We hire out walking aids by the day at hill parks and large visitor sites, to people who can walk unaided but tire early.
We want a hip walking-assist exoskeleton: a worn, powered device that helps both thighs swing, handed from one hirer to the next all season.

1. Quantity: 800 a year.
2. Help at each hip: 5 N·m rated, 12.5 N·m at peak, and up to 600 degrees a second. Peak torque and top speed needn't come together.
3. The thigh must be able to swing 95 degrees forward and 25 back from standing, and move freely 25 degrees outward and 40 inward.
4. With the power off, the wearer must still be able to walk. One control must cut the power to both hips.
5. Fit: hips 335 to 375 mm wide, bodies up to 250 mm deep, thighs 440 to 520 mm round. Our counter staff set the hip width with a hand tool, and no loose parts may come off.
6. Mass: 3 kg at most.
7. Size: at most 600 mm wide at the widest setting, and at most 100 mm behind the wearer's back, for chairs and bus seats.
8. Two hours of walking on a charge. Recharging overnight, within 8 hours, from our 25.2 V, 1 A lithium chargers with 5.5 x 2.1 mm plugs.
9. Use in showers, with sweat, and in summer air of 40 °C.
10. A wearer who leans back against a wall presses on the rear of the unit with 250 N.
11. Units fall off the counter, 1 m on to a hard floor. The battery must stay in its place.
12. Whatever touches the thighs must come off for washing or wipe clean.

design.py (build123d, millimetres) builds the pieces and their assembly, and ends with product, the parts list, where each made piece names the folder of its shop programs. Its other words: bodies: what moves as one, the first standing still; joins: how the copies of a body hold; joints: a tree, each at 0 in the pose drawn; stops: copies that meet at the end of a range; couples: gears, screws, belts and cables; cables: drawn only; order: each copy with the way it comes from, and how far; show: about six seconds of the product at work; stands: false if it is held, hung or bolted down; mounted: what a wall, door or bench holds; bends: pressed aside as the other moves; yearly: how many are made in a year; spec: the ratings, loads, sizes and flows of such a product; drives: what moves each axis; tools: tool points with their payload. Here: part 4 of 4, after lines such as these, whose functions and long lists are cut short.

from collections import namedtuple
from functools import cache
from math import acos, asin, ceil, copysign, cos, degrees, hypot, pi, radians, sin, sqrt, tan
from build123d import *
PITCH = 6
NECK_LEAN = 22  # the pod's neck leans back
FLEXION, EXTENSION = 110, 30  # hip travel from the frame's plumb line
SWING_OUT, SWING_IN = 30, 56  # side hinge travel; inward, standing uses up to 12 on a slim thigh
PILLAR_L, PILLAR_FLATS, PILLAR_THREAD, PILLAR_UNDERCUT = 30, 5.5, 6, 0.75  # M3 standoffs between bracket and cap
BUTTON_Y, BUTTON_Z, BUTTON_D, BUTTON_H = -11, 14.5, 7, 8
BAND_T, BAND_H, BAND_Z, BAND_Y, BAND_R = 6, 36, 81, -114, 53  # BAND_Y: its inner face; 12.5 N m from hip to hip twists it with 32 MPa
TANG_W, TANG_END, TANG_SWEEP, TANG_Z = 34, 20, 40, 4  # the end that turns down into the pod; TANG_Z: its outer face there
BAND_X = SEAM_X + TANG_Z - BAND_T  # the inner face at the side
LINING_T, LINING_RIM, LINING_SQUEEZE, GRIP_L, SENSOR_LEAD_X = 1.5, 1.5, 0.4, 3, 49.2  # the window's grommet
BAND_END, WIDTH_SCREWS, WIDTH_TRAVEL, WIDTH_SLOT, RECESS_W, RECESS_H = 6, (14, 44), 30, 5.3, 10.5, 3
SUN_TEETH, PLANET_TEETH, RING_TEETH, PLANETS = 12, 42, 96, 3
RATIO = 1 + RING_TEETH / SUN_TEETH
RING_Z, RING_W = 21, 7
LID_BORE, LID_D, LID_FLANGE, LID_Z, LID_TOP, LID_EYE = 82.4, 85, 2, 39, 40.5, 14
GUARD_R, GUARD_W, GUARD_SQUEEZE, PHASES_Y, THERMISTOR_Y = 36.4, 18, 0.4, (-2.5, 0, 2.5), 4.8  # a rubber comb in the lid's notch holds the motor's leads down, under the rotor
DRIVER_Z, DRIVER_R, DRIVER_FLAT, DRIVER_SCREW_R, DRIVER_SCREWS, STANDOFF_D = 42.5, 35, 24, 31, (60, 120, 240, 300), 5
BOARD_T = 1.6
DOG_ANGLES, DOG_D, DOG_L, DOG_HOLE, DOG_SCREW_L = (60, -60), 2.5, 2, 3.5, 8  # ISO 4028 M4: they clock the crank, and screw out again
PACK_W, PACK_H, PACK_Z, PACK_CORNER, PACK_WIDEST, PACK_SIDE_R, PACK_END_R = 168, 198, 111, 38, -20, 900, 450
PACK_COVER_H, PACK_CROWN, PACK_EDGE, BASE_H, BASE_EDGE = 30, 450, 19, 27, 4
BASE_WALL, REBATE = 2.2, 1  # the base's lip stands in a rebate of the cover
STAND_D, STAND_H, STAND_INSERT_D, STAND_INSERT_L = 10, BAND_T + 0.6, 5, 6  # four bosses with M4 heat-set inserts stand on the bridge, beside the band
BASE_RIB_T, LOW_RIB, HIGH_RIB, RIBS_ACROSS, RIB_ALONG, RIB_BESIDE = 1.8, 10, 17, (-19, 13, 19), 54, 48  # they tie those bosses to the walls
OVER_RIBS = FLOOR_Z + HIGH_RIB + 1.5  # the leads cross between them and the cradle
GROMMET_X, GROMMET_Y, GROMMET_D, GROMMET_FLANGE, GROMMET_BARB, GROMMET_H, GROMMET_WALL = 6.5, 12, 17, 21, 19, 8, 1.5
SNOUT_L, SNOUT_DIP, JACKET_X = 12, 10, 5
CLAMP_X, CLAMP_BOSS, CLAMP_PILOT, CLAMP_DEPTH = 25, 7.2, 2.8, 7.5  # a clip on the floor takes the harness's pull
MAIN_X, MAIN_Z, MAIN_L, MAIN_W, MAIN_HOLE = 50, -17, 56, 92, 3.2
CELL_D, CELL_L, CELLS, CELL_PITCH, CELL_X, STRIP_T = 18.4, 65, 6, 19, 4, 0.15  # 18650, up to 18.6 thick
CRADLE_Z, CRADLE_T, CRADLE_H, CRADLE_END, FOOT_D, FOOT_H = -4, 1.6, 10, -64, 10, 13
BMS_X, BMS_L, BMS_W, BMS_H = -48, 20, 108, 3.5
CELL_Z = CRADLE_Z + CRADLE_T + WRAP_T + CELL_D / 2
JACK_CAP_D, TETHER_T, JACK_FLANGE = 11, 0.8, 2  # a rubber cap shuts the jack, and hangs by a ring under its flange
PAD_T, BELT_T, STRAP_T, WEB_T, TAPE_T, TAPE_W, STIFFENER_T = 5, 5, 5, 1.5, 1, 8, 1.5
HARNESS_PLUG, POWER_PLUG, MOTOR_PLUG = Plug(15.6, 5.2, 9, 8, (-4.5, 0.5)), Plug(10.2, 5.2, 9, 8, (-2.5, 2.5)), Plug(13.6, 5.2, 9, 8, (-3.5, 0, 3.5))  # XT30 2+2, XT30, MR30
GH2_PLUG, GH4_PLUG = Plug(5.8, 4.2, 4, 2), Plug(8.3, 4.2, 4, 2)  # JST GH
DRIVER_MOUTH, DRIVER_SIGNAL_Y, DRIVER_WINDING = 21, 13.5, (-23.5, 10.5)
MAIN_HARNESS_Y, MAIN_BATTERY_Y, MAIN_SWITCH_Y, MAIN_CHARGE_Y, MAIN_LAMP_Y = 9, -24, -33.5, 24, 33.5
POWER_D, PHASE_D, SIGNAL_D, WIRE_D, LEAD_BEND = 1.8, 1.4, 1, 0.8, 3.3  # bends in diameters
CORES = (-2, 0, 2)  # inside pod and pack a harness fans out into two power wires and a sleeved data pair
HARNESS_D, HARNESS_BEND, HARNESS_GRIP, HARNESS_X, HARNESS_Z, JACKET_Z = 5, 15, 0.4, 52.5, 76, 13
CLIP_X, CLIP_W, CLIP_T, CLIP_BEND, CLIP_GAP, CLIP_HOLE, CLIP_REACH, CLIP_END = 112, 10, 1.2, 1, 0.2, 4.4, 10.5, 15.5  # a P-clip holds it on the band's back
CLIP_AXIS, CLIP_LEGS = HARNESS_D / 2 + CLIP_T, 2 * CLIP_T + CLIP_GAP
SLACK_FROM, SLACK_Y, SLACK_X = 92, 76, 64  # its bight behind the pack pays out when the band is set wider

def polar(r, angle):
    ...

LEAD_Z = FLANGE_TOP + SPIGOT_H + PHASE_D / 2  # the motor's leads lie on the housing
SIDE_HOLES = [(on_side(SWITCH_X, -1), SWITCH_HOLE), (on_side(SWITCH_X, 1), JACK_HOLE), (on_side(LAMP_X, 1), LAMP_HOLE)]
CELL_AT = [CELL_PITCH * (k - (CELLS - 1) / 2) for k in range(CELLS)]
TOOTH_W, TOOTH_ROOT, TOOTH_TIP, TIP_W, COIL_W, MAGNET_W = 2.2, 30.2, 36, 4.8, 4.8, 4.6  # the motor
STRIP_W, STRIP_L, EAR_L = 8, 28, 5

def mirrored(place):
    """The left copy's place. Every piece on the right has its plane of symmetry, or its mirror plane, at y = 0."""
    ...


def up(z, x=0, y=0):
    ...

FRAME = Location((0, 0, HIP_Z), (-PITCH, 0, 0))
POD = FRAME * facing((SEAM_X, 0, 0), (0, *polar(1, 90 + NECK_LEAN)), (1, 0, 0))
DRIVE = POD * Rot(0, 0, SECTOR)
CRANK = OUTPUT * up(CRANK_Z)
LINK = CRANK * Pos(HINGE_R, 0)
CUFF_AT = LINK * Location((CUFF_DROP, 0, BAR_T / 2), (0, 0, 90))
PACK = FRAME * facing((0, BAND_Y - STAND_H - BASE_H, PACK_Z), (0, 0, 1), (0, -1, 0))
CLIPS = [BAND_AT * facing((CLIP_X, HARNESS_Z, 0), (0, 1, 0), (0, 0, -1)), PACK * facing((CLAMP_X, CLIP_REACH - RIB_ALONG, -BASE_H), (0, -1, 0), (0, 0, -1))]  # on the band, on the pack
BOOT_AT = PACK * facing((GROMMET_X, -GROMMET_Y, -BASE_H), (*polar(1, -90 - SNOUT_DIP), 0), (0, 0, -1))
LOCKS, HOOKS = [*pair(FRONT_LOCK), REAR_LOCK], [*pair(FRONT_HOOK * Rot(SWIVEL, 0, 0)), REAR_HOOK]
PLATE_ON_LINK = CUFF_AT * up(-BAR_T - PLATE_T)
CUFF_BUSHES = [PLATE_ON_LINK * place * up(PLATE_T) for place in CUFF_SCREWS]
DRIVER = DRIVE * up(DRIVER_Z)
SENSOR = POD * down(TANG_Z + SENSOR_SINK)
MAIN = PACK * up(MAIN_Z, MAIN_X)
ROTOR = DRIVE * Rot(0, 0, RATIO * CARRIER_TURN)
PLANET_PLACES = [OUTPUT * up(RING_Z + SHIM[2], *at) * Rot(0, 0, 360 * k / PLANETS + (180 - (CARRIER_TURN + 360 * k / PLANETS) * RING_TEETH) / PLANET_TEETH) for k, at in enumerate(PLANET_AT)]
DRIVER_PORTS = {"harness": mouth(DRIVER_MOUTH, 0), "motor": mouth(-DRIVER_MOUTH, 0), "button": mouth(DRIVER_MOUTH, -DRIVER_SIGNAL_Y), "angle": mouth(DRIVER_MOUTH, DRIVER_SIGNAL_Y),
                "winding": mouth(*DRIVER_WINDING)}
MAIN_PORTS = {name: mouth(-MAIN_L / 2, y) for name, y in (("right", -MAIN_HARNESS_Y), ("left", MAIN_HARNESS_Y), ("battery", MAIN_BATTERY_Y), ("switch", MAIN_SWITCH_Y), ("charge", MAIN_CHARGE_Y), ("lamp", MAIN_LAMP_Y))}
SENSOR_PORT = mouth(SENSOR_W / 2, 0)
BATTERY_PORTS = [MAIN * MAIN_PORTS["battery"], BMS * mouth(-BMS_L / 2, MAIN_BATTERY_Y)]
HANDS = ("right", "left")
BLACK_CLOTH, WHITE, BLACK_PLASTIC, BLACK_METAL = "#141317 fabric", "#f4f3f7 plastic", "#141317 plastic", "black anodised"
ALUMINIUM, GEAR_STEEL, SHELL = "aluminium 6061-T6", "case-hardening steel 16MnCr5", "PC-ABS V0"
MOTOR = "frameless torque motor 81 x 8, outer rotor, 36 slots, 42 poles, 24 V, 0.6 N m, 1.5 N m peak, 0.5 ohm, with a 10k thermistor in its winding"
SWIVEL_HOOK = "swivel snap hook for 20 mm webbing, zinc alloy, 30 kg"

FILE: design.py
PER_SIDE = {"Bracket nut": 4, "Band screw": 4, "Cap insert": 2, "Cap pillar": 2, "Cap screw": 2, "Cover screw": 5, "Drive screw": 4, "Drive washer": 4, "Stop sleeve": 2, "Carrier screw": 3, "Planet pin": 3, "Planet shim": 6,
            "Planet gear": 3, "Needle bearing": 3, "Rotor bearing outer ring": 2, "Rotor bearing inner ring": 2, "Lid screw": 5, "Driver screw": 4, "Sensor screw": 2,
            "Crank screw": 6, "Locating screw": 2, "Hinge bush": 2, "Plate screw": 2, "Cuff bush": 2, "Cuff screw": 2, "Spacer": 2, "Belt screw": 2, "Gear grease": PLANETS,
            "Bridge screw": len(WIDTH_SCREWS), "Bridge washer": len(WIDTH_SCREWS), "Cable clip": len(CLIPS), "Clip washer": len(CLIPS)}


def on(side, *names):
    """The copies of these pieces on the right (0) or left (1) side; {} stands for the hand in a mirrored piece's name."""
    return [copy for name in names for copy in ([name.format(HANDS[side].title()) + "-1"] if "{}" in name else
                                                 [f"{name}-{side * PER_SIDE.get(name, 1) + k + 1}" for k in range(PER_SIDE.get(name, 1))])]


def some(name, count, first=1):
    return [f"{name}-{first + k}" for k in range(count)]


def sided(place, side):
    return mirrored(place) if side else place


def point(place, *at):
    return [round(v, 3) for v in (place * Pos(*at or (0, 0, 0))).position]


def way(place, *along):
    return [round(v, 5) for v in (place * Pos(*along)).position - place.position]


def made(material, finish, *names):
    return {name: {"folder": name.lower().replace(" ", "_"), "material": material, "finish": finish} for name in names}


def both_hands(*names):
    return [f"{hand.title()} {name}" for name in names for hand in HANDS]


def standard(size, *names, **more):
    return {name: {"bought": size, **more} for name in names}


def unit(size, material, finish, grams, *names, **more):
    return standard(size, *names, material=material, finish=finish, grams=grams, **more)


def connector(name, size, grams, finish):
    return {**unit(f"{size} board socket", "PA6", finish, grams, f"{name} socket"), **unit(f"{size} cable plug, keyed", "PA6", finish, grams, f"{name} plug")}


PIECES = {
    **made(SHELL, WHITE, *both_hands("pod cap"), "Pod cover", "Pack cover"),
    **made(SHELL, BLACK_PLASTIC, "Pack base", "Cell cradle"),
    **made(ALUMINIUM, BLACK_METAL, *both_hands("waist band")),
    **made("aluminium 7075-T6", BLACK_METAL, "Bridge"),  # the belt's pull bends it across its slots
    **made(ALUMINIUM, BLACK_METAL, "Drive lid"),
    **made("aluminium 5052-H32", BLACK_METAL, "Thigh plate"),
    **made(ALUMINIUM, "aluminium", *both_hands("hip bracket")), **made("aluminium 5052-H32", "aluminium", "Belt plate"),
    **made(ALUMINIUM, "aluminium", "Drive housing", "Rotor bell"),
    **made("aluminium 7075-T6", "aluminium", "Carrier", "Carrier cap"),
    **made("aluminium 7075-T6", BLACK_METAL, "Crank", "Thigh link"),
    **made(GEAR_STEEL, "steel", "Sun gear", "Planet gear"),
    **made("alloy steel 42CrMo4", "steel", "Ring gear"),  # quenched and tempered to 30 HRC before its teeth are cut, which bear 400 MPa
    **made("alloy steel 42CrMo4", "nickel", "Hinge pin"),
    **made("stainless steel 304", "stainless steel", "Hook anchor", "Hanger loop"),  # the loop's wire is hard-drawn
    **made("TPU", "black rubber", "Stop sleeve"), **made("rubber EPDM", "black rubber", "Harness grommet", "Grommet"), **made("silicone", "black rubber", "Lead guard"),
    **made("FR4", "green plastic", "Driver board", "Angle board", "Main board"),  # lacquered against sweat and damp after their test
    **made("PP", BLACK_PLASTIC, "Lumbar stiffener"),
    **made("foam", BLACK_CLOTH, "Lumbar pad", "Lumbar cushion", *both_hands("hip pad", "belt", "cuff", "cuff strap", "shoulder strap"), "Belt strap", "Cuff liner", "Rear tongue", "Cell foam", "Seam gasket"),
    # but for the cell foam and the gasket, these are laminates of foam between two fabrics
    **made("fabric", BLACK_CLOTH, "Lumbar binding", "Belt strap binding", "Tongue binding", *both_hands("hip binding", "cuff binding", "strap binding", "shoulder binding", "webbing", "belt core"),
           "Rear webbing", "Adjuster tab", "Yoke"),
    **made("fabric", "#7fd6b4 fabric", *both_hands("pull tab")),
    **made("fabric", "#26252a fabric", "Wing patch", "Belt tape", "Belt strap tape", "Liner tape", *both_hands("cuff tape")),  # hook tape; belt cores, cuffs and liners have a loop face
    **unit(MOTOR, "laminated silicon steel", "steel", 63, "Stator stack"),
    **unit(MOTOR, "copper", "copper", 58, "Stator winding"),
    **unit(MOTOR, "steel ring with neodymium magnets", "nickel", 54, "Rotor ring"),
    **unit("thin section bearing 6807-2RS C3, 35 x 47 x 7", "bearing steel", "ground steel", 16, "Front bearing outer ring"),
    **unit("thin section bearing 6807-2RS C3, 35 x 47 x 7", "bearing steel", "ground steel", 12, "Front bearing inner ring"),
    **unit("thin section bearing 6808-2RS C3, 40 x 52 x 7", "bearing steel", "ground steel", 18, "Rear bearing outer ring"),
    **unit("thin section bearing 6808-2RS C3, 40 x 52 x 7", "bearing steel", "ground steel", 13, "Rear bearing inner ring"),
    **unit("ball bearing 685-2Z C3, 5 x 11 x 5", "bearing steel", "ground steel", 1.2, "Rotor bearing outer ring"),
    **unit("ball bearing 685-2Z C3, 5 x 11 x 5", "bearing steel", "ground steel", 0.7, "Rotor bearing inner ring"),
    **unit("drawn cup needle bearing HK0306, 3 x 6.5 x 6", "bearing steel", "bright steel", 1, "Needle bearing"),
    **unit("needle roller 3 x 17.8, DIN 5402 grade G2", "hardened bearing steel, 60 HRC", "ground steel", 1, "Planet pin"),
    **unit("precision shim ring 3 x 10 x 0.3, hardened spring steel", "spring steel", "bright steel", 0.17, "Planet shim"),
    **unit("gear grease NLGI 1, lithium complex in PAO with EP additives, DIN 51825 KPHC1N-40", "grease", "#d8b65a plastic", 0.39, "Gear grease"),
    **unit("flanged composite bush 6 x 8 x 8, flange 12", "mild steel strip with sintered bronze and PTFE lining", "tin-plated steel", 1.8, "Hinge bush"),
    **unit("aluminium round spacer M4 x 6, plain, outside 8", "aluminium", "plain aluminium", 0.58, "Spacer"),
    **unit("flanged compression limiter M4, 6 x 1.5, flange 14", "aluminium", BLACK_METAL, 0.43, "Pad bush"),
    **unit("flanged compression limiter M4, 6 x 4, flange 14", "aluminium", BLACK_METAL, 0.52, "Cuff bush"),
    **unit("rubber dust cap with tether ring, for a 5.5 x 2.1 panel socket", "silicone rubber", "black rubber", 0.35, "Jack cap"),
    **unit("self-adhesive acoustic mesh 18 mm, water-repellent", "polyester (PET)", BLACK_CLOTH, 0.05, "Sound membrane"),
    **unit("neodymium magnet 6 x 2.5, diametrically magnetised", "neodymium", "nickel", 0.53, "Rotor magnet"),
    **unit("neodymium magnet 8 x 2.5, diametrically magnetised", "neodymium", "nickel", 0.94, "Crank magnet"),
    **unit("set screw with dog point M4 x 8, ISO 4028", "steel", "blackened steel", 0.5, "Locating screw", threads=[{"male": True, "d": 4, "pitch": 0.7, "from": [0, 0, 0], "to": [0, 0, DOG_L - DOG_SCREW_L]}]),
    **unit("male-female hexagon standoff M3 x 30 + 6, 5.5 across flats, aluminium", "aluminium", "plain aluminium", 2.1, "Cap pillar",
           threads=[{"male": True, "d": 3, "pitch": 0.5, "from": [0, 0, -PILLAR_UNDERCUT], "to": [0, 0, -PILLAR_THREAD]},
                    {"male": False, "d": 3, "pitch": 0.5, "from": [0, 0, PILLAR_L], "to": [0, 0, PILLAR_L - PILLAR_THREAD]}]),
    **standard("ISO2338 2x3", "Ring pin"),
    **standard("CLINCH M4", "Bracket nut"), **standard("INSERT M3x4", "Cap insert", "Pack insert"), **standard("INSERT M4x6", "Base insert"),
    **standard("ISO7089 M4", "Drive washer", "Clip washer"), **standard("ISO7089 M5", "Bridge washer"), **standard("ISO4032 M2", "Loop nut", finish="stainless steel"),
    **unit("large washer ISO7093 M4, 12 x 1, stainless steel", "stainless steel", "stainless steel", 0.77, "Hinge washer"),
    **unit("curved spring washer DIN 137 A6, 6.4 x 11, strip 0.5, free height 1.3, 350 N/mm", "spring steel", "stainless steel", 0.25, "Wave washer", flexible=True),
    # the machine screws have a nylon locking patch on their threads, which isn't drawn
    **standard("ISO10642 M4x12", "Band screw", "Base screw"), **standard("ISO7380 M5x10", "Bridge screw"), **standard("ISO10642 M4x10", "Crank screw"), **standard("ISO10642 M3x8", "Cap screw"),
    **standard("ISO7380 M4x6", "Hinge screw", finish="stainless steel"), **standard("ISO7380 M4x8", "Drive screw", "Plate screw", "Cuff screw", "Anchor screw", "Back screw", "Clip screw"), **standard("ISO7380 M4x14", "Belt screw"),
    **standard("ISO4762 M3x10", "Carrier screw"), **standard("ISO4762 M2x5", "Lid screw", "Driver screw"), **standard("ISO4762 M2x4", "Sensor screw"),
    **standard("ISO7045 M2.5x5", "Cover screw"), **standard("ISO7045 M3x6", "Pack screw"),
    **standard("TAPPING 2.9x9.5", "Board screw", "Cradle screw"), **standard("TAPPING 3.5x9.5", "Clamp screw"),
    **unit("lithium-ion cell 18650, 3.6 V 2.5 Ah, 20 A", "steel", "green plastic", 45, "Cell"), **standard("JACK 5.5x2.1", "Charge jack"), **standard("ISO4035 M8x1", "Jack nut"), **standard("LED 3", "Lamp"),
    **unit("nickel-plated cell tab 8 x 0.15 x 28", "steel", "nickel", 0.3, "Cell strip"), **unit("nickel-plated cell tab 8 x 0.15 x 13, with a solder ear", "steel", "nickel", 0.15, "End strip"),
    **unit("self-adhesive fish-paper insulating ring for an 18650's plus end", "paper", "green plastic", 0.07, "Cell ring"),
    **unit("heat-shrink battery sleeve 130 flat x 0.15, one end welded shut", "PVC", "blue plastic", 4.1, "Cell wrap", flexible=True),
    **unit("latching push switch 7 mm, 30 V 1 A", "brass", "chrome", 4, "Power switch", threads=[{"male": True, "d": 7, "pitch": 0.75, "from": [0, 0, -BASE_WALL], "to": [0, 0, 3]}]),
    **unit("panel nut M7 x 0.75", "brass", "dark nickel", 0.5, "Switch nut", threads=[{"male": False, "d": 7, "pitch": 0.75, "from": [0, 0, 0], "to": [0, 0, 1.8]}]),
    **unit("6S lithium protection board 22.2 V 15 A, with balancer and thermistor", "FR4", "blue plastic", 11, "Protection board"),
    **unit("snap-in push button 7 mm, momentary, 24 V 50 mA", "acetal (POM)", WHITE, 0.8, "Assist button"),
    **unit("nylon P-clip 5 mm, 10 wide, M4, black", "PA6", BLACK_PLASTIC, 0.6, "Cable clip", flexible=True),
    **connector("Harness", "XT30 2+2 15 A", 1.3, "yellow plastic"), **connector("Motor", "MR30 three-pole 15 A", 1.2, "yellow plastic"), **connector("Battery", "XT30 15 A", 1, "yellow plastic"),
    **connector("Two-pin", "JST GH two-pole 1 A", 0.1, "ivory plastic"), **connector("Four-pin", "JST GH four-pole 1 A", 0.15, "ivory plastic"),
    **unit("ladder lock buckle for 20 mm webbing", "acetal (POM)", BLACK_PLASTIC, 2.2, "Adjuster"),
    **unit(SWIVEL_HOOK, "zinc", "chrome", 2, "Hook eye"), **unit(SWIVEL_HOOK, "zinc", "dark nickel", 2.5, "Snap hook"), **unit(SWIVEL_HOOK, "spring steel", "dark nickel", 0.3, "Hook gate", flexible=True),
    **unit("D-ring for 20 mm webbing, wire 2.5", "steel", "nickel", 2.5, "Tail ring"),
}


def leg_bodies(side):
    hand = HANDS[side]
    return {f"{hand} crank": on(side, "Crank", "Crank screw", "Locating screw", "Crank magnet", "Hinge bush", "Carrier", "Carrier cap", "Carrier screw", "Planet pin", "Planet shim", "Gear grease",
                                "Front bearing inner ring", "Rear bearing inner ring", "Rotor bearing outer ring"),
            f"{hand} rotor": on(side, "Sun gear", "Rotor bearing inner ring", "Rotor bell", "Rotor ring", "Rotor magnet"),
            **{f"{hand} planet {k + 1}": list(both) for k, both in enumerate(zip(on(side, "Planet gear"), on(side, "Needle bearing")))},
            f"{hand} thigh": on(side, "Thigh link", "Wave washer", "Hinge pin", "Hinge washer", "Hinge screw", "Thigh plate", "Plate screw", "Liner tape", "Cuff liner",
                                "{} cuff", "Cuff bush", "Cuff screw", "{} cuff binding", "{} cuff strap", "{} cuff tape", "{} strap binding", "{} pull tab")}


HIP_RANGE = [-EXTENSION - PITCH, FLEXION - PITCH]


def leg_joints(side):
    hand, across = HANDS[side], [1, 0, 0]
    hinge = lambda name, parent, child, place, axis, **more: {"name": f"{hand} {name}", "type": "hinge", "on": parent, "moves": f"{hand} {child}", "at": point(sided(place, side)), "axis": axis, **more}
    return [hinge("hip", "frame", "crank", CRANK, across, range=HIP_RANGE),
            hinge("side swing", f"{hand} crank", "thigh", LINK, [0, 2 * side - 1, 0], range=[-SWING_IN, SWING_OUT], holds_by=[*on(side, "Thigh link"), on(side, "Hinge bush")[0]]),
            # undriven: the spring washer draws the pin, and with it the tongue, against the rear cheek; the thigh moves it with under 1 N
            hinge("rotor", f"{hand} crank", "rotor", ROTOR * up(RING_Z), across),
            *[hinge(f"planet {k + 1}", f"{hand} crank", f"planet {k + 1}", place, across) for k, place in enumerate(PLANET_PLACES)]]


def leg_couples(side):
    hand, planets = HANDS[side], on(side, "Planet gear")
    return [*[{"follows": f"{hand} planet {k + 1}", "drive": f"{hand} hip", "ratio": -RING_TEETH / PLANET_TEETH, "between": [planet, *on(side, "Ring gear")], "planet": True} for k, planet in enumerate(planets)],
            {"follows": f"{hand} rotor", "drive": f"{hand} hip", "ratio": RATIO - 1, "between": [*on(side, "Sun gear"), planets[0]], "planet": True}]


def leg_stops(side):
    return [*[{"joint": f"{HANDS[side]} hip", "at": at, "between": [*on(side, "Crank"), sleeve]} for at, sleeve in zip(HIP_RANGE, on(side, "Stop sleeve"))],
            *[{"joint": f"{HANDS[side]} side swing", "at": at, "between": on(side, "Thigh link", "Crank")} for at in (-SWING_IN, SWING_OUT)]]


def side_joins(side):
    def join(how, a, b):
        a, b = [on(side, name) if isinstance(name, str) else name for name in (a, b)]
        return [[copy, b[k % len(b)], how] for k, copy in enumerate(a)]

    return [*join("press", "Bracket nut", "{} hip bracket"), *join("snap", "Assist button", "{} pod cap"),
            *join("press", "Cap insert", "{} pod cap"),  # knurled, and melted in hot
            *join("press", "Harness grommet", "{} hip bracket"), *join("press", "Stop sleeve", "Drive housing"),
            *join("glue", "Lead guard", "Drive housing"),  # bedded in silicone, with the leads
            *join("glue", "Front bearing outer ring", "Drive housing"), *join("glue", "Rear bearing outer ring", "Drive housing"),
            *join("glue", "Ring gear", "Drive housing"), *join("press", "Ring pin", "Drive housing"), *join("glue", "Stator stack", "Drive housing"),
            *join("glue", "Front bearing inner ring", "Carrier"), *join("press", "Rotor bearing inner ring", "Sun gear"),  # the glue is a bearing retainer
            *join("press", "Planet pin", "Carrier"), *join("press", "Needle bearing", "Planet gear"),
            *join("press", "Rotor bell", "Sun gear"), *join("glue", "Rotor ring", "Rotor bell"), *join("glue", "Rotor magnet", "Rotor bell"),
            *join("glue", "Crank magnet", "Crank"), *join("press", "Hinge bush", "Crank"),
            *join("glue", "Liner tape", "Thigh plate"), *join("rests", "Cuff liner", "Liner tape"),  # the tape is self-adhesive; its hooks hold the liner, which peels off for washing
            # a cuff's strap is sewn to the end of the front wing, and its hook tape closes on the rear wing
            *join("sew", "{} cuff binding", "{} cuff"), *join("sew", "{} cuff strap", "{} cuff binding"), *join("sew", "{} cuff tape", "{} cuff strap"),
            *join("sew", "{} strap binding", "{} cuff strap"), *join("sew", "{} pull tab", "{} strap binding"),
            *join("sew", "{} belt", "{} belt core"),  # the core is sewn round the bar, whose spacers pass through it
            *join("sew", "{} belt", "{} hip pad"), *join("sew", "{} hip binding", "{} hip pad"), *join("sew", "Wing patch", ["Lumbar pad-1"]),
            *join("sew", "{} shoulder strap", ["Yoke-1"]), *join("sew", "{} shoulder binding", "{} shoulder strap"), *join("sew", "Adjuster tab", "{} shoulder strap"),
            *join("sew", "Adjuster", "Adjuster tab"),  # the tab is sewn round the adjuster's bar
            *join("rests", "{} webbing", "Adjuster"),  # reeved round its bar and pinched by its lip; the lower end is sewn round the hook's eye
            *join("linked", "Tail ring", "{} webbing"), *join("linked", "Snap hook", "Hook anchor")]


SOCKETS = [*zip(some("Harness socket", 4), some("Driver board", 2) + ["Main board-1"] * 2), *zip(some("Motor socket", 2), some("Driver board", 2)), *zip(some("Battery socket", 2), ["Main board-1", "Protection board-1"]),
           *zip(some("Two-pin socket", 6), some("Driver board", 2) + ["Main board-1"] * 2 + some("Driver board", 2)), *zip(some("Four-pin socket", 5), some("Driver board", 2) + some("Angle board", 2) + ["Main board-1"])]
JOINS = [*side_joins(0), *side_joins(1),
         *[[socket, board, "solder"] for socket, board in SOCKETS], *[[socket.replace("socket", "plug"), socket, "press"] for socket, _ in SOCKETS],  # the small plugs latch
         *[[insert, "Pack base-1", "press"] for insert in some("Base insert", 4)], *[[insert, "Pack cover-1", "press"] for insert in some("Pack insert", 4)],  # the inserts are melted in hot
         *[[grommet, "Pack base-1", "snap"] for grommet in some("Grommet", 2)], ["Lamp-1", "Pack base-1", "glue"], ["Sound membrane-1", "Pack base-1", "glue"],
         ["Hanger loop-1", "Pack base-1", "glue"],  # its legs are set in sealant, and its nuts take the pull
         *[[f"Cell strip-{k + 1}", cell, "weld"] for k in range(CELLS - 1) for cell in some("Cell", 2, k + 1)], ["End strip-1", "Cell-1", "weld"], ["End strip-2", f"Cell-{CELLS}", "weld"],
         ["Protection board-1", "Cell cradle-1", "glue"], ["Cell foam-1", "Pack cover-1", "glue"], ["Seam gasket-1", "Pack base-1", "glue"],
         *[[ring, cell, "glue"] for ring, cell in zip(some("Cell ring", CELLS), some("Cell", CELLS))], ["Jack cap-1", "Charge jack-1", "press"],
         ["Lumbar stiffener-1", "Lumbar pad-1", "sew"], ["Lumbar binding-1", "Lumbar pad-1", "sew"], ["Lumbar cushion-1", "Lumbar pad-1", "sew"],
         ["Belt strap-1", "Left belt core-1", "sew"], ["Belt strap binding-1", "Belt strap-1", "sew"], ["Belt strap tape-1", "Belt strap-1", "sew"], ["Belt tape-1", "Left belt-1", "sew"],
         ["Rear tongue-1", "Yoke-1", "sew"], ["Tongue binding-1", "Rear tongue-1", "sew"], ["Adjuster tab-3", "Rear tongue-1", "sew"], ["Adjuster-3", "Adjuster tab-3", "sew"], ["Rear webbing-1", "Adjuster-3", "rests"],  # reeved and sewn as in front
         ["Snap hook-3", "Hanger loop-1", "linked"]]


# ---------------------------------------------------------------- leads
def lead(d, finish, *corners):
    """A cable in straight runs between corners (place, x, y, z[, bend radius])."""
    at = [(place * Pos(x, y, z)).position for place, x, y, z, *_ in corners]
    runs = [(b - a).normalized() for a, b in zip(at, at[1:])]
    through = [(at[0], runs[0])]
    for p, before, after, corner in zip(at[1:], runs, runs[1:], corners[1:]):
        run = (corner[4] if len(corner) > 4 else LEAD_BEND * d) * tan(radians(before.get_angle(after)) / 2)
        through += [(p - before * run, before), (p + after * run, after)]
    return {"d": d, "finish": finish, "through": [["frame", [round(v, 2) for v in p], [round(v, 3) for v in heading]] for p, heading in through + [(at[-1], runs[-1])]]}


def tail(port, plug, ahead=0, aside=0):
    """Where a lead leaves its plug."""
    return port, plug.grip + ahead, aside, plug.height / 2

def side_leads(side):
    pod, drive, sign = sided(POD, side), sided(DRIVE, side), 1 - 2 * side
    ports, sensor_port = {name: sided(DRIVER, side) * port for name, port in DRIVER_PORTS.items()}, sided(SENSOR, side) * SENSOR_PORT
    in_pod, in_frame, in_pack = lambda x, y, *z: (pod, x, sign * y, *z), lambda x, *yz: (FRAME, sign * x, *yz), lambda x, y, *z: (PACK, x, -sign * y, *z)
    boot, on_tang, under_tang = sided(BOOT_AT, side), TANG_Z - BAND_T - HARNESS_D / 2, TANG_Z - BAND_T - 2
    past_lid, level = LID_D / 2 + 3, lambda plug: DRIVER_Z + BOARD_T + plug.height / 2

    def down_from(port, aside=0):
        """From a small plug on the driver, down beside the lid, to the mouth of the neck."""
        y = DRIVER_PORTS[port].position.Y + aside
        x = sqrt(past_lid ** 2 - y ** 2)
        return [tail(ports[port], GH2_PLUG, 0, aside), (drive, x, y, level(GH2_PLUG)), (drive, x, y, 24 + aside), in_pod(*((48, 10, 19.5 + aside) if y * sign > 0 else (52, sign * aside - 6, 21.5)))]

    def harness():
        """From inside the pod through the window, along the band's inner face, and in a bight behind the pack down to a drip loop and the boot."""
        on_back, on_floor, down_y = -BASE_H - STAND_H - CLIP_AXIS, -BASE_H - CLIP_AXIS, RIB_ALONG - CLIP_REACH
        bight = [(HARNESS_Z - PACK_Z, SLACK_FROM, on_back), (CLAMP_X - CLIP_W, SLACK_Y, on_back + 1.5), (SLACK_X, SLACK_Y, on_floor), (SLACK_X, down_y, on_floor),
                 (GROMMET_X - (down_y - GROMMET_Y) * tan(radians(SNOUT_DIP)), down_y, on_floor)]
        return lead(HARNESS_D, "black rubber", in_pod(HARNESS_X, 0, JACKET_Z), in_pod(HARNESS_X, 0, on_tang, HARNESS_BEND), in_pod(HARNESS_Z / cos(radians(NECK_LEAN)), 0, on_tang, HARNESS_BEND),
                    in_frame(BAND_X - HARNESS_D / 2, BAND_Y + CLIP_AXIS, HARNESS_Z, BAND_R - CLIP_AXIS), *[in_pack(*at, HARNESS_BEND) for at in bight], (boot, JACKET_X, 0, CLIP_AXIS))

    def to_driver(aside):
        """A core of the harness, from the jacket's end to its plug on the driver."""
        y, x = polar(1, 90 - 60 * aside)
        return lead(POWER_D, "black rubber", tail(ports["harness"], HARNESS_PLUG, 0, sign * aside), (drive, past_lid, sign * aside, level(HARNESS_PLUG)), (drive, past_lid, sign * aside, 34),
                    in_pod(HARNESS_X + x, y, JACKET_Z + 3), in_pod(HARNESS_X + x, y, JACKET_Z))

    def to_main(aside):
        """Its other end, through the boot to its plug on the main board."""
        y, z = polar(1, 90 - 60 * aside)
        return lead(POWER_D, "black rubber", tail(MAIN * MAIN_PORTS[HANDS[side]], HARNESS_PLUG, 0, sign * aside), in_pack(GROMMET_X, MAIN_HARNESS_Y + aside, MAIN_Z + BOARD_T + HARNESS_PLUG.height / 2),
                    (boot, aside - 3.5, sign * y, CLIP_AXIS + z), (boot, JACKET_X, sign * y, CLIP_AXIS + z))

    def thermistor(aside, colour):
        y, top = THERMISTOR_Y + aside, DRIVER_WINDING[1] + aside
        return lead(WIRE_D, colour, (drive, 1.5 - TOOTH_TIP, y, LEAD_Z), (drive, -past_lid, y, LEAD_Z), (drive, -sqrt(past_lid ** 2 - top ** 2), top, level(GH2_PLUG)), tail(ports["winding"], GH2_PLUG, 0, -aside))

    return [
        harness(), *map(to_driver, CORES), *map(to_main, CORES), thermistor(-0.45, "white rubber"), thermistor(0.45, "black rubber"),
        *[lead(PHASE_D, colour, (drive, 1.5 - TOOTH_TIP, -aside, LEAD_Z), (drive, -past_lid, -aside, LEAD_Z), (drive, -past_lid, -aside, level(MOTOR_PLUG)), tail(ports["motor"], MOTOR_PLUG, 0, aside))
          for aside, colour in zip(PHASES_Y, ("red rubber", "yellow rubber", "blue rubber"))],
        lead(SIGNAL_D, "grey rubber", *down_from("angle"), in_pod(SENSOR_LEAD_X, 0, 13), in_pod(SENSOR_LEAD_X, 0, under_tang), in_pod(40, 7.5, under_tang), in_pod(18, 7.5, under_tang),
             tail(sensor_port, GH4_PLUG, 3), tail(sensor_port, GH4_PLUG)),
        *[lead(WIRE_D, colour, *down_from("button", aside), in_pod(61, 2.5 + 4 * side, 19 + aside), in_pod(68.5, 2.5, BUTTON_Z + 2 * aside), in_pod(68.5, BUTTON_Y + BUTTON_D / 2 - 0.4, BUTTON_Z + 2 * aside))
          for aside, colour in ((-0.6, "white rubber"), (0.6, "black rubber"))],
    ]


def from_wall(hole_place, depth, aside, d, finish, port, plug):
    """From a part in the pack's side wall, over the ribs, to its socket on the main board."""
    start, end = (hole_place * Pos(aside, 0, -depth)).position, (MAIN_PORTS[port] * Pos(*tail(None, plug)[1:])).position + (MAIN_X, 0, MAIN_Z)
    y = end.Y + copysign(1, end.Y) * aside * 0.6
    return lead(d, finish, (PACK, *start), (PACK, start.X, copysign(RIB_ALONG + 3, y), OVER_RIBS), (PACK, start.X, y, OVER_RIBS), (PACK, end.X - 10, y, OVER_RIBS),
                (PACK, end.X - 2.5, y, end.Z), (PACK, end.X, y, end.Z))


def cell_tap(y, far):
    """From a cell tab to the protection board; those of the far end run in the valleys between the cells."""
    x, z = CELL_X + (CELL_L / 2 + STRIP_T) * (1 if far else -1), CELL_Z + 3
    over = [(PACK, x - STRIP_T, y, z + 0.5), (PACK, x - 8, y, z + 3.5)] if far else [(PACK, x, y, z)]
    return lead(SIGNAL_D, "white rubber", *over, (PACK, BMS_X + 7, y, over[-1][3]), (PACK, BMS_X + 7, y, CRADLE_Z + CRADLE_T + BOARD_T))


def end_lead(y, finish):
    """From an end tab's ear to the protection board."""
    z = CELL_Z + STRIP_W / 2
    return lead(POWER_D, finish, (PACK, CELL_X - CELL_L / 2 - EAR_L, y, z), (PACK, BMS_X + 7, y, z), (PACK, BMS_X + 7, y, CRADLE_Z + CRADLE_T + BOARD_T))


def battery_lead(aside, finish):
    """From the plug on the protection board, round the cradle's end and over the ribs, to the main board."""
    y, top, low = MAIN_BATTERY_Y + aside, CRADLE_Z + CRADLE_T + BOARD_T + POWER_PLUG.height / 2, MAIN_Z + BOARD_T + POWER_PLUG.height / 2
    return lead(POWER_D, finish, tail(BATTERY_PORTS[1], POWER_PLUG, 0, -aside), (PACK, CRADLE_END - 10, y, top), (PACK, CRADLE_END - 10, y, low), (PACK, CRADLE_END - 2, y, low),
                (PACK, CRADLE_END + 10, y, OVER_RIBS - 0.5), (PACK, -4, y, OVER_RIBS - 0.5), (PACK, 8, y, low), tail(BATTERY_PORTS[0], POWER_PLUG, 0, -aside))


# ---------------------------------------------------------------- order of assembly
def put(copies, source=None, travel=60):
    return {"put": copies, "from": source, "travel": travel} if source else {"put": copies}


def group(name, steps, source=None, travel=60):
    return [{"group": name, "steps": steps}, put([f"@{name}"], source, travel)]


def stitched(*copies, how="tied"):  # laid on and sewn
    return [{"put": [copy], "in_place": how} for copy in copies]


def plug_in(copy, port):
    return put([copy], way(port, 1, 0, 0), 7)


def drive_steps(side):
    hand, out, inward, these = HANDS[side], [1 - 2 * side, 0, 0], [2 * side - 1, 0, 0], lambda *names: on(side, *names)
    small = [list(rings) for rings in zip(these("Rotor bearing outer ring"), these("Rotor bearing inner ring"))]
    ports = {name: sided(DRIVER, side) * port for name, port in DRIVER_PORTS.items()}
    # a rotor bearing is pressed by its tight ring alone; the sun is backed through the carrier while its rear bearing and the bell go on
    carrier = [put(these("Carrier")), put(these("Planet pin"), out), put(these("Planet shim")[:PLANETS], out), *group(f"{hand} sun", [put(these("Sun gear")), put(small[0], inward)], out),
               *[step for planet, needles in zip(these("Planet gear"), these("Needle bearing")) for step in group(planet.lower(), [put([planet]), put([needles], out)], out)],
               put(these("Planet shim")[PLANETS:], out), put(small[1], out)]
    return [put(these("Drive housing")), put(these("Front bearing outer ring", "Front bearing inner ring"), inward), put(these("Ring gear"), out),
            put(these("Ring pin"), way(sided(DRIVE, side), 1, 0, 0), 25), *group(f"{hand} carrier", carrier, out),
            put(these("Gear grease"), out),  # for life; the needle bearings are packed with it before their planets go on
            put(these("Rear bearing outer ring", "Rear bearing inner ring"), out), put(these("Carrier cap"), out), put(these("Carrier screw"), out),
            put(these("Stator stack", "Stator winding"), out), put(these("Lead guard"), out), *group(f"{hand} bell", [put(these("Rotor bell")), put(these("Rotor ring"), inward), put(these("Rotor magnet"), out)], out),
            put(these("Drive lid"), out), put(these("Lid screw"), out),
            *group(f"{hand} driver", [put(these("Driver board")), put([socket for socket, board in SOCKETS if board in these("Driver board")], out)], out), put(these("Driver screw"), out),
            plug_in(*these("Motor plug"), ports["motor"]), plug_in(f"Two-pin plug-{side + 5}", ports["winding"]), put(these("Stop sleeve"), inward)]


def side_steps(side):
    hand, out, inward, these = HANDS[side], [1 - 2 * side, 0, 0], [2 * side - 1, 0, 0], lambda *names: on(side, *names)
    ports = {name: sided(DRIVER, side) * port for name, port in DRIVER_PORTS.items()}
    return [put(these("{} waist band")), *group(f"{hand} bracket", [put(these("{} hip bracket")), put(these("Bracket nut"), out)], out), put(these("Band screw"), inward, 30),
            *group(f"{hand} drive", drive_steps(side), out), put(these("Drive washer"), inward, 30), put(these("Drive screw"), inward, 30),
            # the harness and the sensor's lead are drawn through the window now, plug first
            *[plug_in(*these(f"{name} plug"), ports[port]) for name, port in (("Harness", "harness"), ("Four-pin", "angle"), ("Two-pin", "button"))], put(these("Harness grommet"), out, 20),
            *group(f"{hand} cap", [put(these("{} pod cap")), put(these("Cap insert"), inward), put(these("Cap pillar"), inward), put(these("Assist button"), way(sided(POD, side), 1, 0, 0), 15)], out), put(these("Cap screw"), inward, 30),
            {"group": f"{hand} crank and bushes", "steps": [put(these("Crank")), put(these("Hinge bush")[:1], [0, -1, 0], 15), put(these("Hinge bush")[1:], [0, 1, 0], 15), put(these("Crank magnet"), inward)]},
            {"put": [f"@{hand} crank and bushes"], "path": [[0.6 * v for v in inward], [0, 0, -90]]},
            put(these("Locating screw"), inward), put(these("Crank screw"), inward),
            *group(f"{hand} sensor", [put(these("Angle board")), put([f"Four-pin socket-{side + 3}"], inward), plug_in(f"Four-pin plug-{side + 3}", sided(SENSOR, side) * SENSOR_PORT)], inward), put(these("Sensor screw"), inward),
            put(these("Pod cover"), inward, 30), put(these("Cover screw"), inward, 30),
            put(these("Hook anchor"), inward, 20), put(these("Anchor screw"), inward, 20), *[put(these(name)[:1], FORWARD, 20) for name in ("Cable clip", "Clip washer", "Clip screw")],
            *group(f"{hand} link", [put(these("Thigh link")), put(these("Thigh plate"), inward, 30), put(these("Plate screw"), inward, 20)], [0, 0, -1], 30),
            put(these("Hinge pin"), [0, 1, 0], 40), *[put(these(name), [0, -1, 0], 20) for name in ("Wave washer", "Hinge washer", "Hinge screw")]]


def belt_steps(side):
    """The bar lies in the core's sleeve; its screws go in through the hip pad."""
    inward, these, closure = [2 * side - 1, 0, 0], lambda *names: on(side, *names), ["Belt tape-1", "Belt strap-1", "Belt strap binding-1", "Belt strap tape-1"] * side
    sewn = [put(these("Belt plate")), *stitched(*these("{} belt core", "{} belt", "{} hip pad", "{} hip binding"), *closure), put(these("Spacer"), [1 - 2 * side, 0, 0], 20)]
    return [*group(f"{HANDS[side]} belt", sewn, inward, 30), put(these("Belt screw"), inward, 30)]


def cuff_steps(side):
    these, outward = lambda *names: on(side, *names), way(sided(CUFF_BUSHES[0], side), 0, 0, 1)
    return [*stitched(*these("Liner tape", "Cuff liner", "{} cuff", "{} cuff binding", "{} cuff strap", "{} cuff tape", "{} strap binding"), how="wound"),
            put(these("{} pull tab"), way(sided(CUFF_AT, side), 0, 0, 1), 15), put(these("Cuff bush"), outward, 15), put(these("Cuff screw"), outward, 15)]


REARWARD, FORWARD, UPWARD, DOWNWARD = way(PACK, 0, 0, 1), way(PACK, 0, 0, -1), way(PACK, 1, 0, 0), way(PACK, -1, 0, 0)
BATTERY_STEPS = [
    put(["Cell cradle-1"]), *group("protection board", [put(["Protection board-1"]), put(["Battery socket-2"], REARWARD)], REARWARD),
    *group("cells", [put(some("Cell", CELLS)), put(some("Cell ring", CELLS)[::2], UPWARD, 10), put(some("Cell ring", CELLS)[1::2], DOWNWARD, 10), put(some("Cell strip", CELLS - 1)[::2], UPWARD, 10),
                     put(some("Cell strip", CELLS - 1)[1::2] + some("End strip", 2), DOWNWARD, 10), {"put": ["Cell wrap-1"], "in_place": "wound"}], REARWARD)]
BASE_STEPS = [
    put(["Pack base-1"]), put(some("Base insert", 4), FORWARD), put(["Sound membrane-1"], REARWARD), put(["Hanger loop-1"], UPWARD, 20), put(some("Loop nut", 2), DOWNWARD, 10),
    {"put": ["Power switch-1"], "path": [way(PACK * SIDE_HOLES[0][0], 0, 0, -9), way(PACK, 0, 0, 40)]}, put(["Switch nut-1"], way(PACK * SIDE_HOLES[0][0], 0, 0, 1), 15),
    *group("jack", [put(["Charge jack-1"]), {"put": ["Jack cap-1"], "in_place": "threaded"}], way(PACK * SIDE_HOLES[1][0], 0, 0, 1), 20),
    put(["Jack nut-1"], way(PACK * SIDE_HOLES[1][0], 0, 0, -1), 15), put(["Lamp-1"], way(PACK * SIDE_HOLES[2][0], 0, 0, -1), 10),
    *group("main board", [put(["Main board-1"]), put([socket for socket, board in SOCKETS if board == "Main board-1"], REARWARD)], REARWARD), put(some("Board screw", 4), REARWARD)]
PACK_STEPS = [
    *group("pack base", BASE_STEPS, REARWARD), put(some("Base screw", 4), FORWARD, 30),
    # each harness is slipped behind its ear of the bridge, and its plug passed through the floor
    put(some("Grommet", 2), FORWARD, 20), *[put([on(side, name)[-1] for side in (0, 1)], FORWARD, 20) for name in ("Cable clip", "Clip washer", "Clamp screw")],
    put([socket.replace("socket", "plug") for socket, board in SOCKETS if board == "Main board-1"], DOWNWARD, 7),
    *group("battery", BATTERY_STEPS, REARWARD), put(some("Cradle screw", 4), REARWARD), plug_in("Battery plug-2", BATTERY_PORTS[1]),  # plugged in last, and reached first when the cover is off
    put(["Seam gasket-1"], REARWARD), *group("pack cover", [put(["Pack cover-1"]), put(some("Pack insert", 4), FORWARD), put(["Cell foam-1"], FORWARD)], REARWARD), put(some("Pack screw", 4), FORWARD)]

product = {
    "name": "Hip walking-assist exoskeleton",
    "yearly": 800,
    "pieces": PIECES,
    "bodies": {"frame": ["Bridge-1"], **leg_bodies(0), **leg_bodies(1)},
    "joins": JOINS,
    "joints": leg_joints(0) + leg_joints(1),
    "couples": leg_couples(0) + leg_couples(1),
    "stops": leg_stops(0) + leg_stops(1),
    "drives": [{"joint": f"{hand} hip", "by": on(side, "Stator stack", "Rotor ring"), "rated": 5, "peak": 12.5, "speed": 600, "brake": False} for side, hand in enumerate(HANDS)],
    "tools": [{"on": on(side, "Thigh plate")[0], "at": point(sided(PLATE_ON_LINK, side)), "payload_kg": 0} for side in (0, 1)],  # it pushes the thigh and carries nothing
    # VBAT, 18 to 25.2 V, 15 A: six cells in series, through the protection board, the battery lead and the main board's fuse.
    # VMOT, 13 A peak: VBAT behind the main board's two switching transistors; the power switch holds their gates, so it cuts both drives by itself, as does a plugged-in charger.
    # 3.3 V, 0.2 A: a step-down converter on the main board and on each driver. 12 V, 10 mA: each driver's gate supply.
    # Charging: a 25.2 V, 1 A charger, by the jack's lead, the main board's 1.5 A fuse and its ideal diode, which drops 0.1 V at most, to VBAT.
    # Each motor: its driver's bridge, by three phase leads; each driver: VMOT and CAN by its harness, which plugs into the main board, inside the pack. No brakes, no fans.
    # A motor loses 1 W in walking, 6.5 W at its rated 3.6 A and 40 W at its 9 A peak; lid, lugs, bracket and band carry that off, at 4 K a watt.
    # Its winding's thermistor: the driver's input, by two wires. The driver lowers the current from 90 C in the winding, or 65 C on its own board.
    # Rotor encoder: on the driver's underside. Hip angle sensor and assist button: the driver's inputs, by a flat four-core lead and by two wires. Lamp: an output of the main board, red on pin 2; black on pin 1, ground.
    "cables": [*side_leads(0), *side_leads(1), battery_lead(2.5, "red rubber"), battery_lead(-2.5, "black rubber"),
               end_lead(CELL_AT[0], "black rubber"), end_lead(CELL_AT[-1], "red rubber"),
               *[cell_tap(CELL_AT[k] + CELL_PITCH / 2, k % 2 == 0) for k in range(CELLS - 1)],
               *[from_wall(SIDE_HOLES[k][0], depth, aside * pitch, SIGNAL_D, finish, port, plug) for aside, finish in ((-1, "black rubber"), (1, "red rubber"))
                 for k, depth, pitch, port, plug in ((0, 19.1, 2.2, "switch", GH2_PLUG), (1, 13 - TETHER_T, 2, "charge", GH4_PLUG), (2, BASE_WALL + 5, -1.25, "lamp", GH2_PLUG))]],
    "order": [
        put(["Bridge-1"]), *[step for side in (0, 1) for step in (*group(f"{HANDS[side]} side", side_steps(side), REARWARD, 200), *[put(on(side, name), FORWARD, 30) for name in ("Bridge washer", "Bridge screw")])],
        *PACK_STEPS,
        {"group": "lumbar pad", "steps": [put(["Lumbar stiffener-1"]), put(some("Pad bush", 4), FORWARD, 15), *stitched("Lumbar pad-1", "Lumbar cushion-1", "Lumbar binding-1", *some("Wing patch", 2))]},
        {"put": ["@lumbar pad"], "path": [way(PACK, 0, 0, -STIFFENER_T), way(PACK, 260, 0, 0)]},
        put(some("Back screw", 4), FORWARD, 40), *belt_steps(0), *belt_steps(1), *cuff_steps(0), *cuff_steps(1),
        *[{"put": [f"{name}-{k + 1}" for name in ("Hook eye", "Snap hook", "Hook gate")], "path": [way(hook, 5, 0, 0), way(hook, 0, 0, 30)]} for k, hook in enumerate(HOOKS)],
        *group("suspenders", [put(["Yoke-1"]), *stitched("Rear tongue-1", "Tongue binding-1", *on(0, "{} shoulder strap", "{} shoulder binding"), *on(1, "{} shoulder strap", "{} shoulder binding")),
                              *[put([f"Adjuster-{k + 1}"], way(lock, 0, 0, 1), 15) for k, lock in enumerate(LOCKS)], *stitched(*some("Adjuster tab", 3), how="threaded")], [0, 0, 1]),
        put(some("Tail ring", 2), [0, 0, -1], 30), *stitched("Right webbing-1", "Left webbing-1", "Rear webbing-1", how="threaded")],
    "show": [{"move": {"right hip": 28, "left hip": -18}, "seconds": 0.7}, {"move": {"right hip": -18, "left hip": 28}, "seconds": 1}, {"move": {"right hip": 28, "left hip": -18}, "seconds": 1},
             {"move": {"right hip": -12, "left hip": 70}, "seconds": 1.2}, {"move": {"right hip": 70, "left hip": -12}, "seconds": 1.2},
             {"move": {"right hip": 0, "left hip": 0}, "seconds": 0.8}, {"move": {"right side swing": 24, "left side swing": 24}, "seconds": 0.6},
             {"move": {"right side swing": -20, "left side swing": 10}, "seconds": 0.7}, {"move": {"right side swing": 0, "left side swing": 0}, "seconds": 0.5}],
    "stands": False,
    "mounted": ["Lumbar cushion-1"],  # it is worn: belt and suspenders hold it on the wearer's back
    "bends": [["Belt strap-1", "Thigh link-1"], ["Belt strap binding-1", "Thigh link-1"], ["Belt strap tape-1", "Thigh link-1"]],
    "spec": {"grams": 2850,
             "volts": 22.2, "run_hours": 2,
             "loads": [{"joint": f"{hand} hip", "newton_metres": 12.5} for hand in HANDS] + [{"on": "Pack cover-1", "newtons": 250, "way": FORWARD, "at": point(PACK, 0, 0, PACK_COVER_H)}]},
}
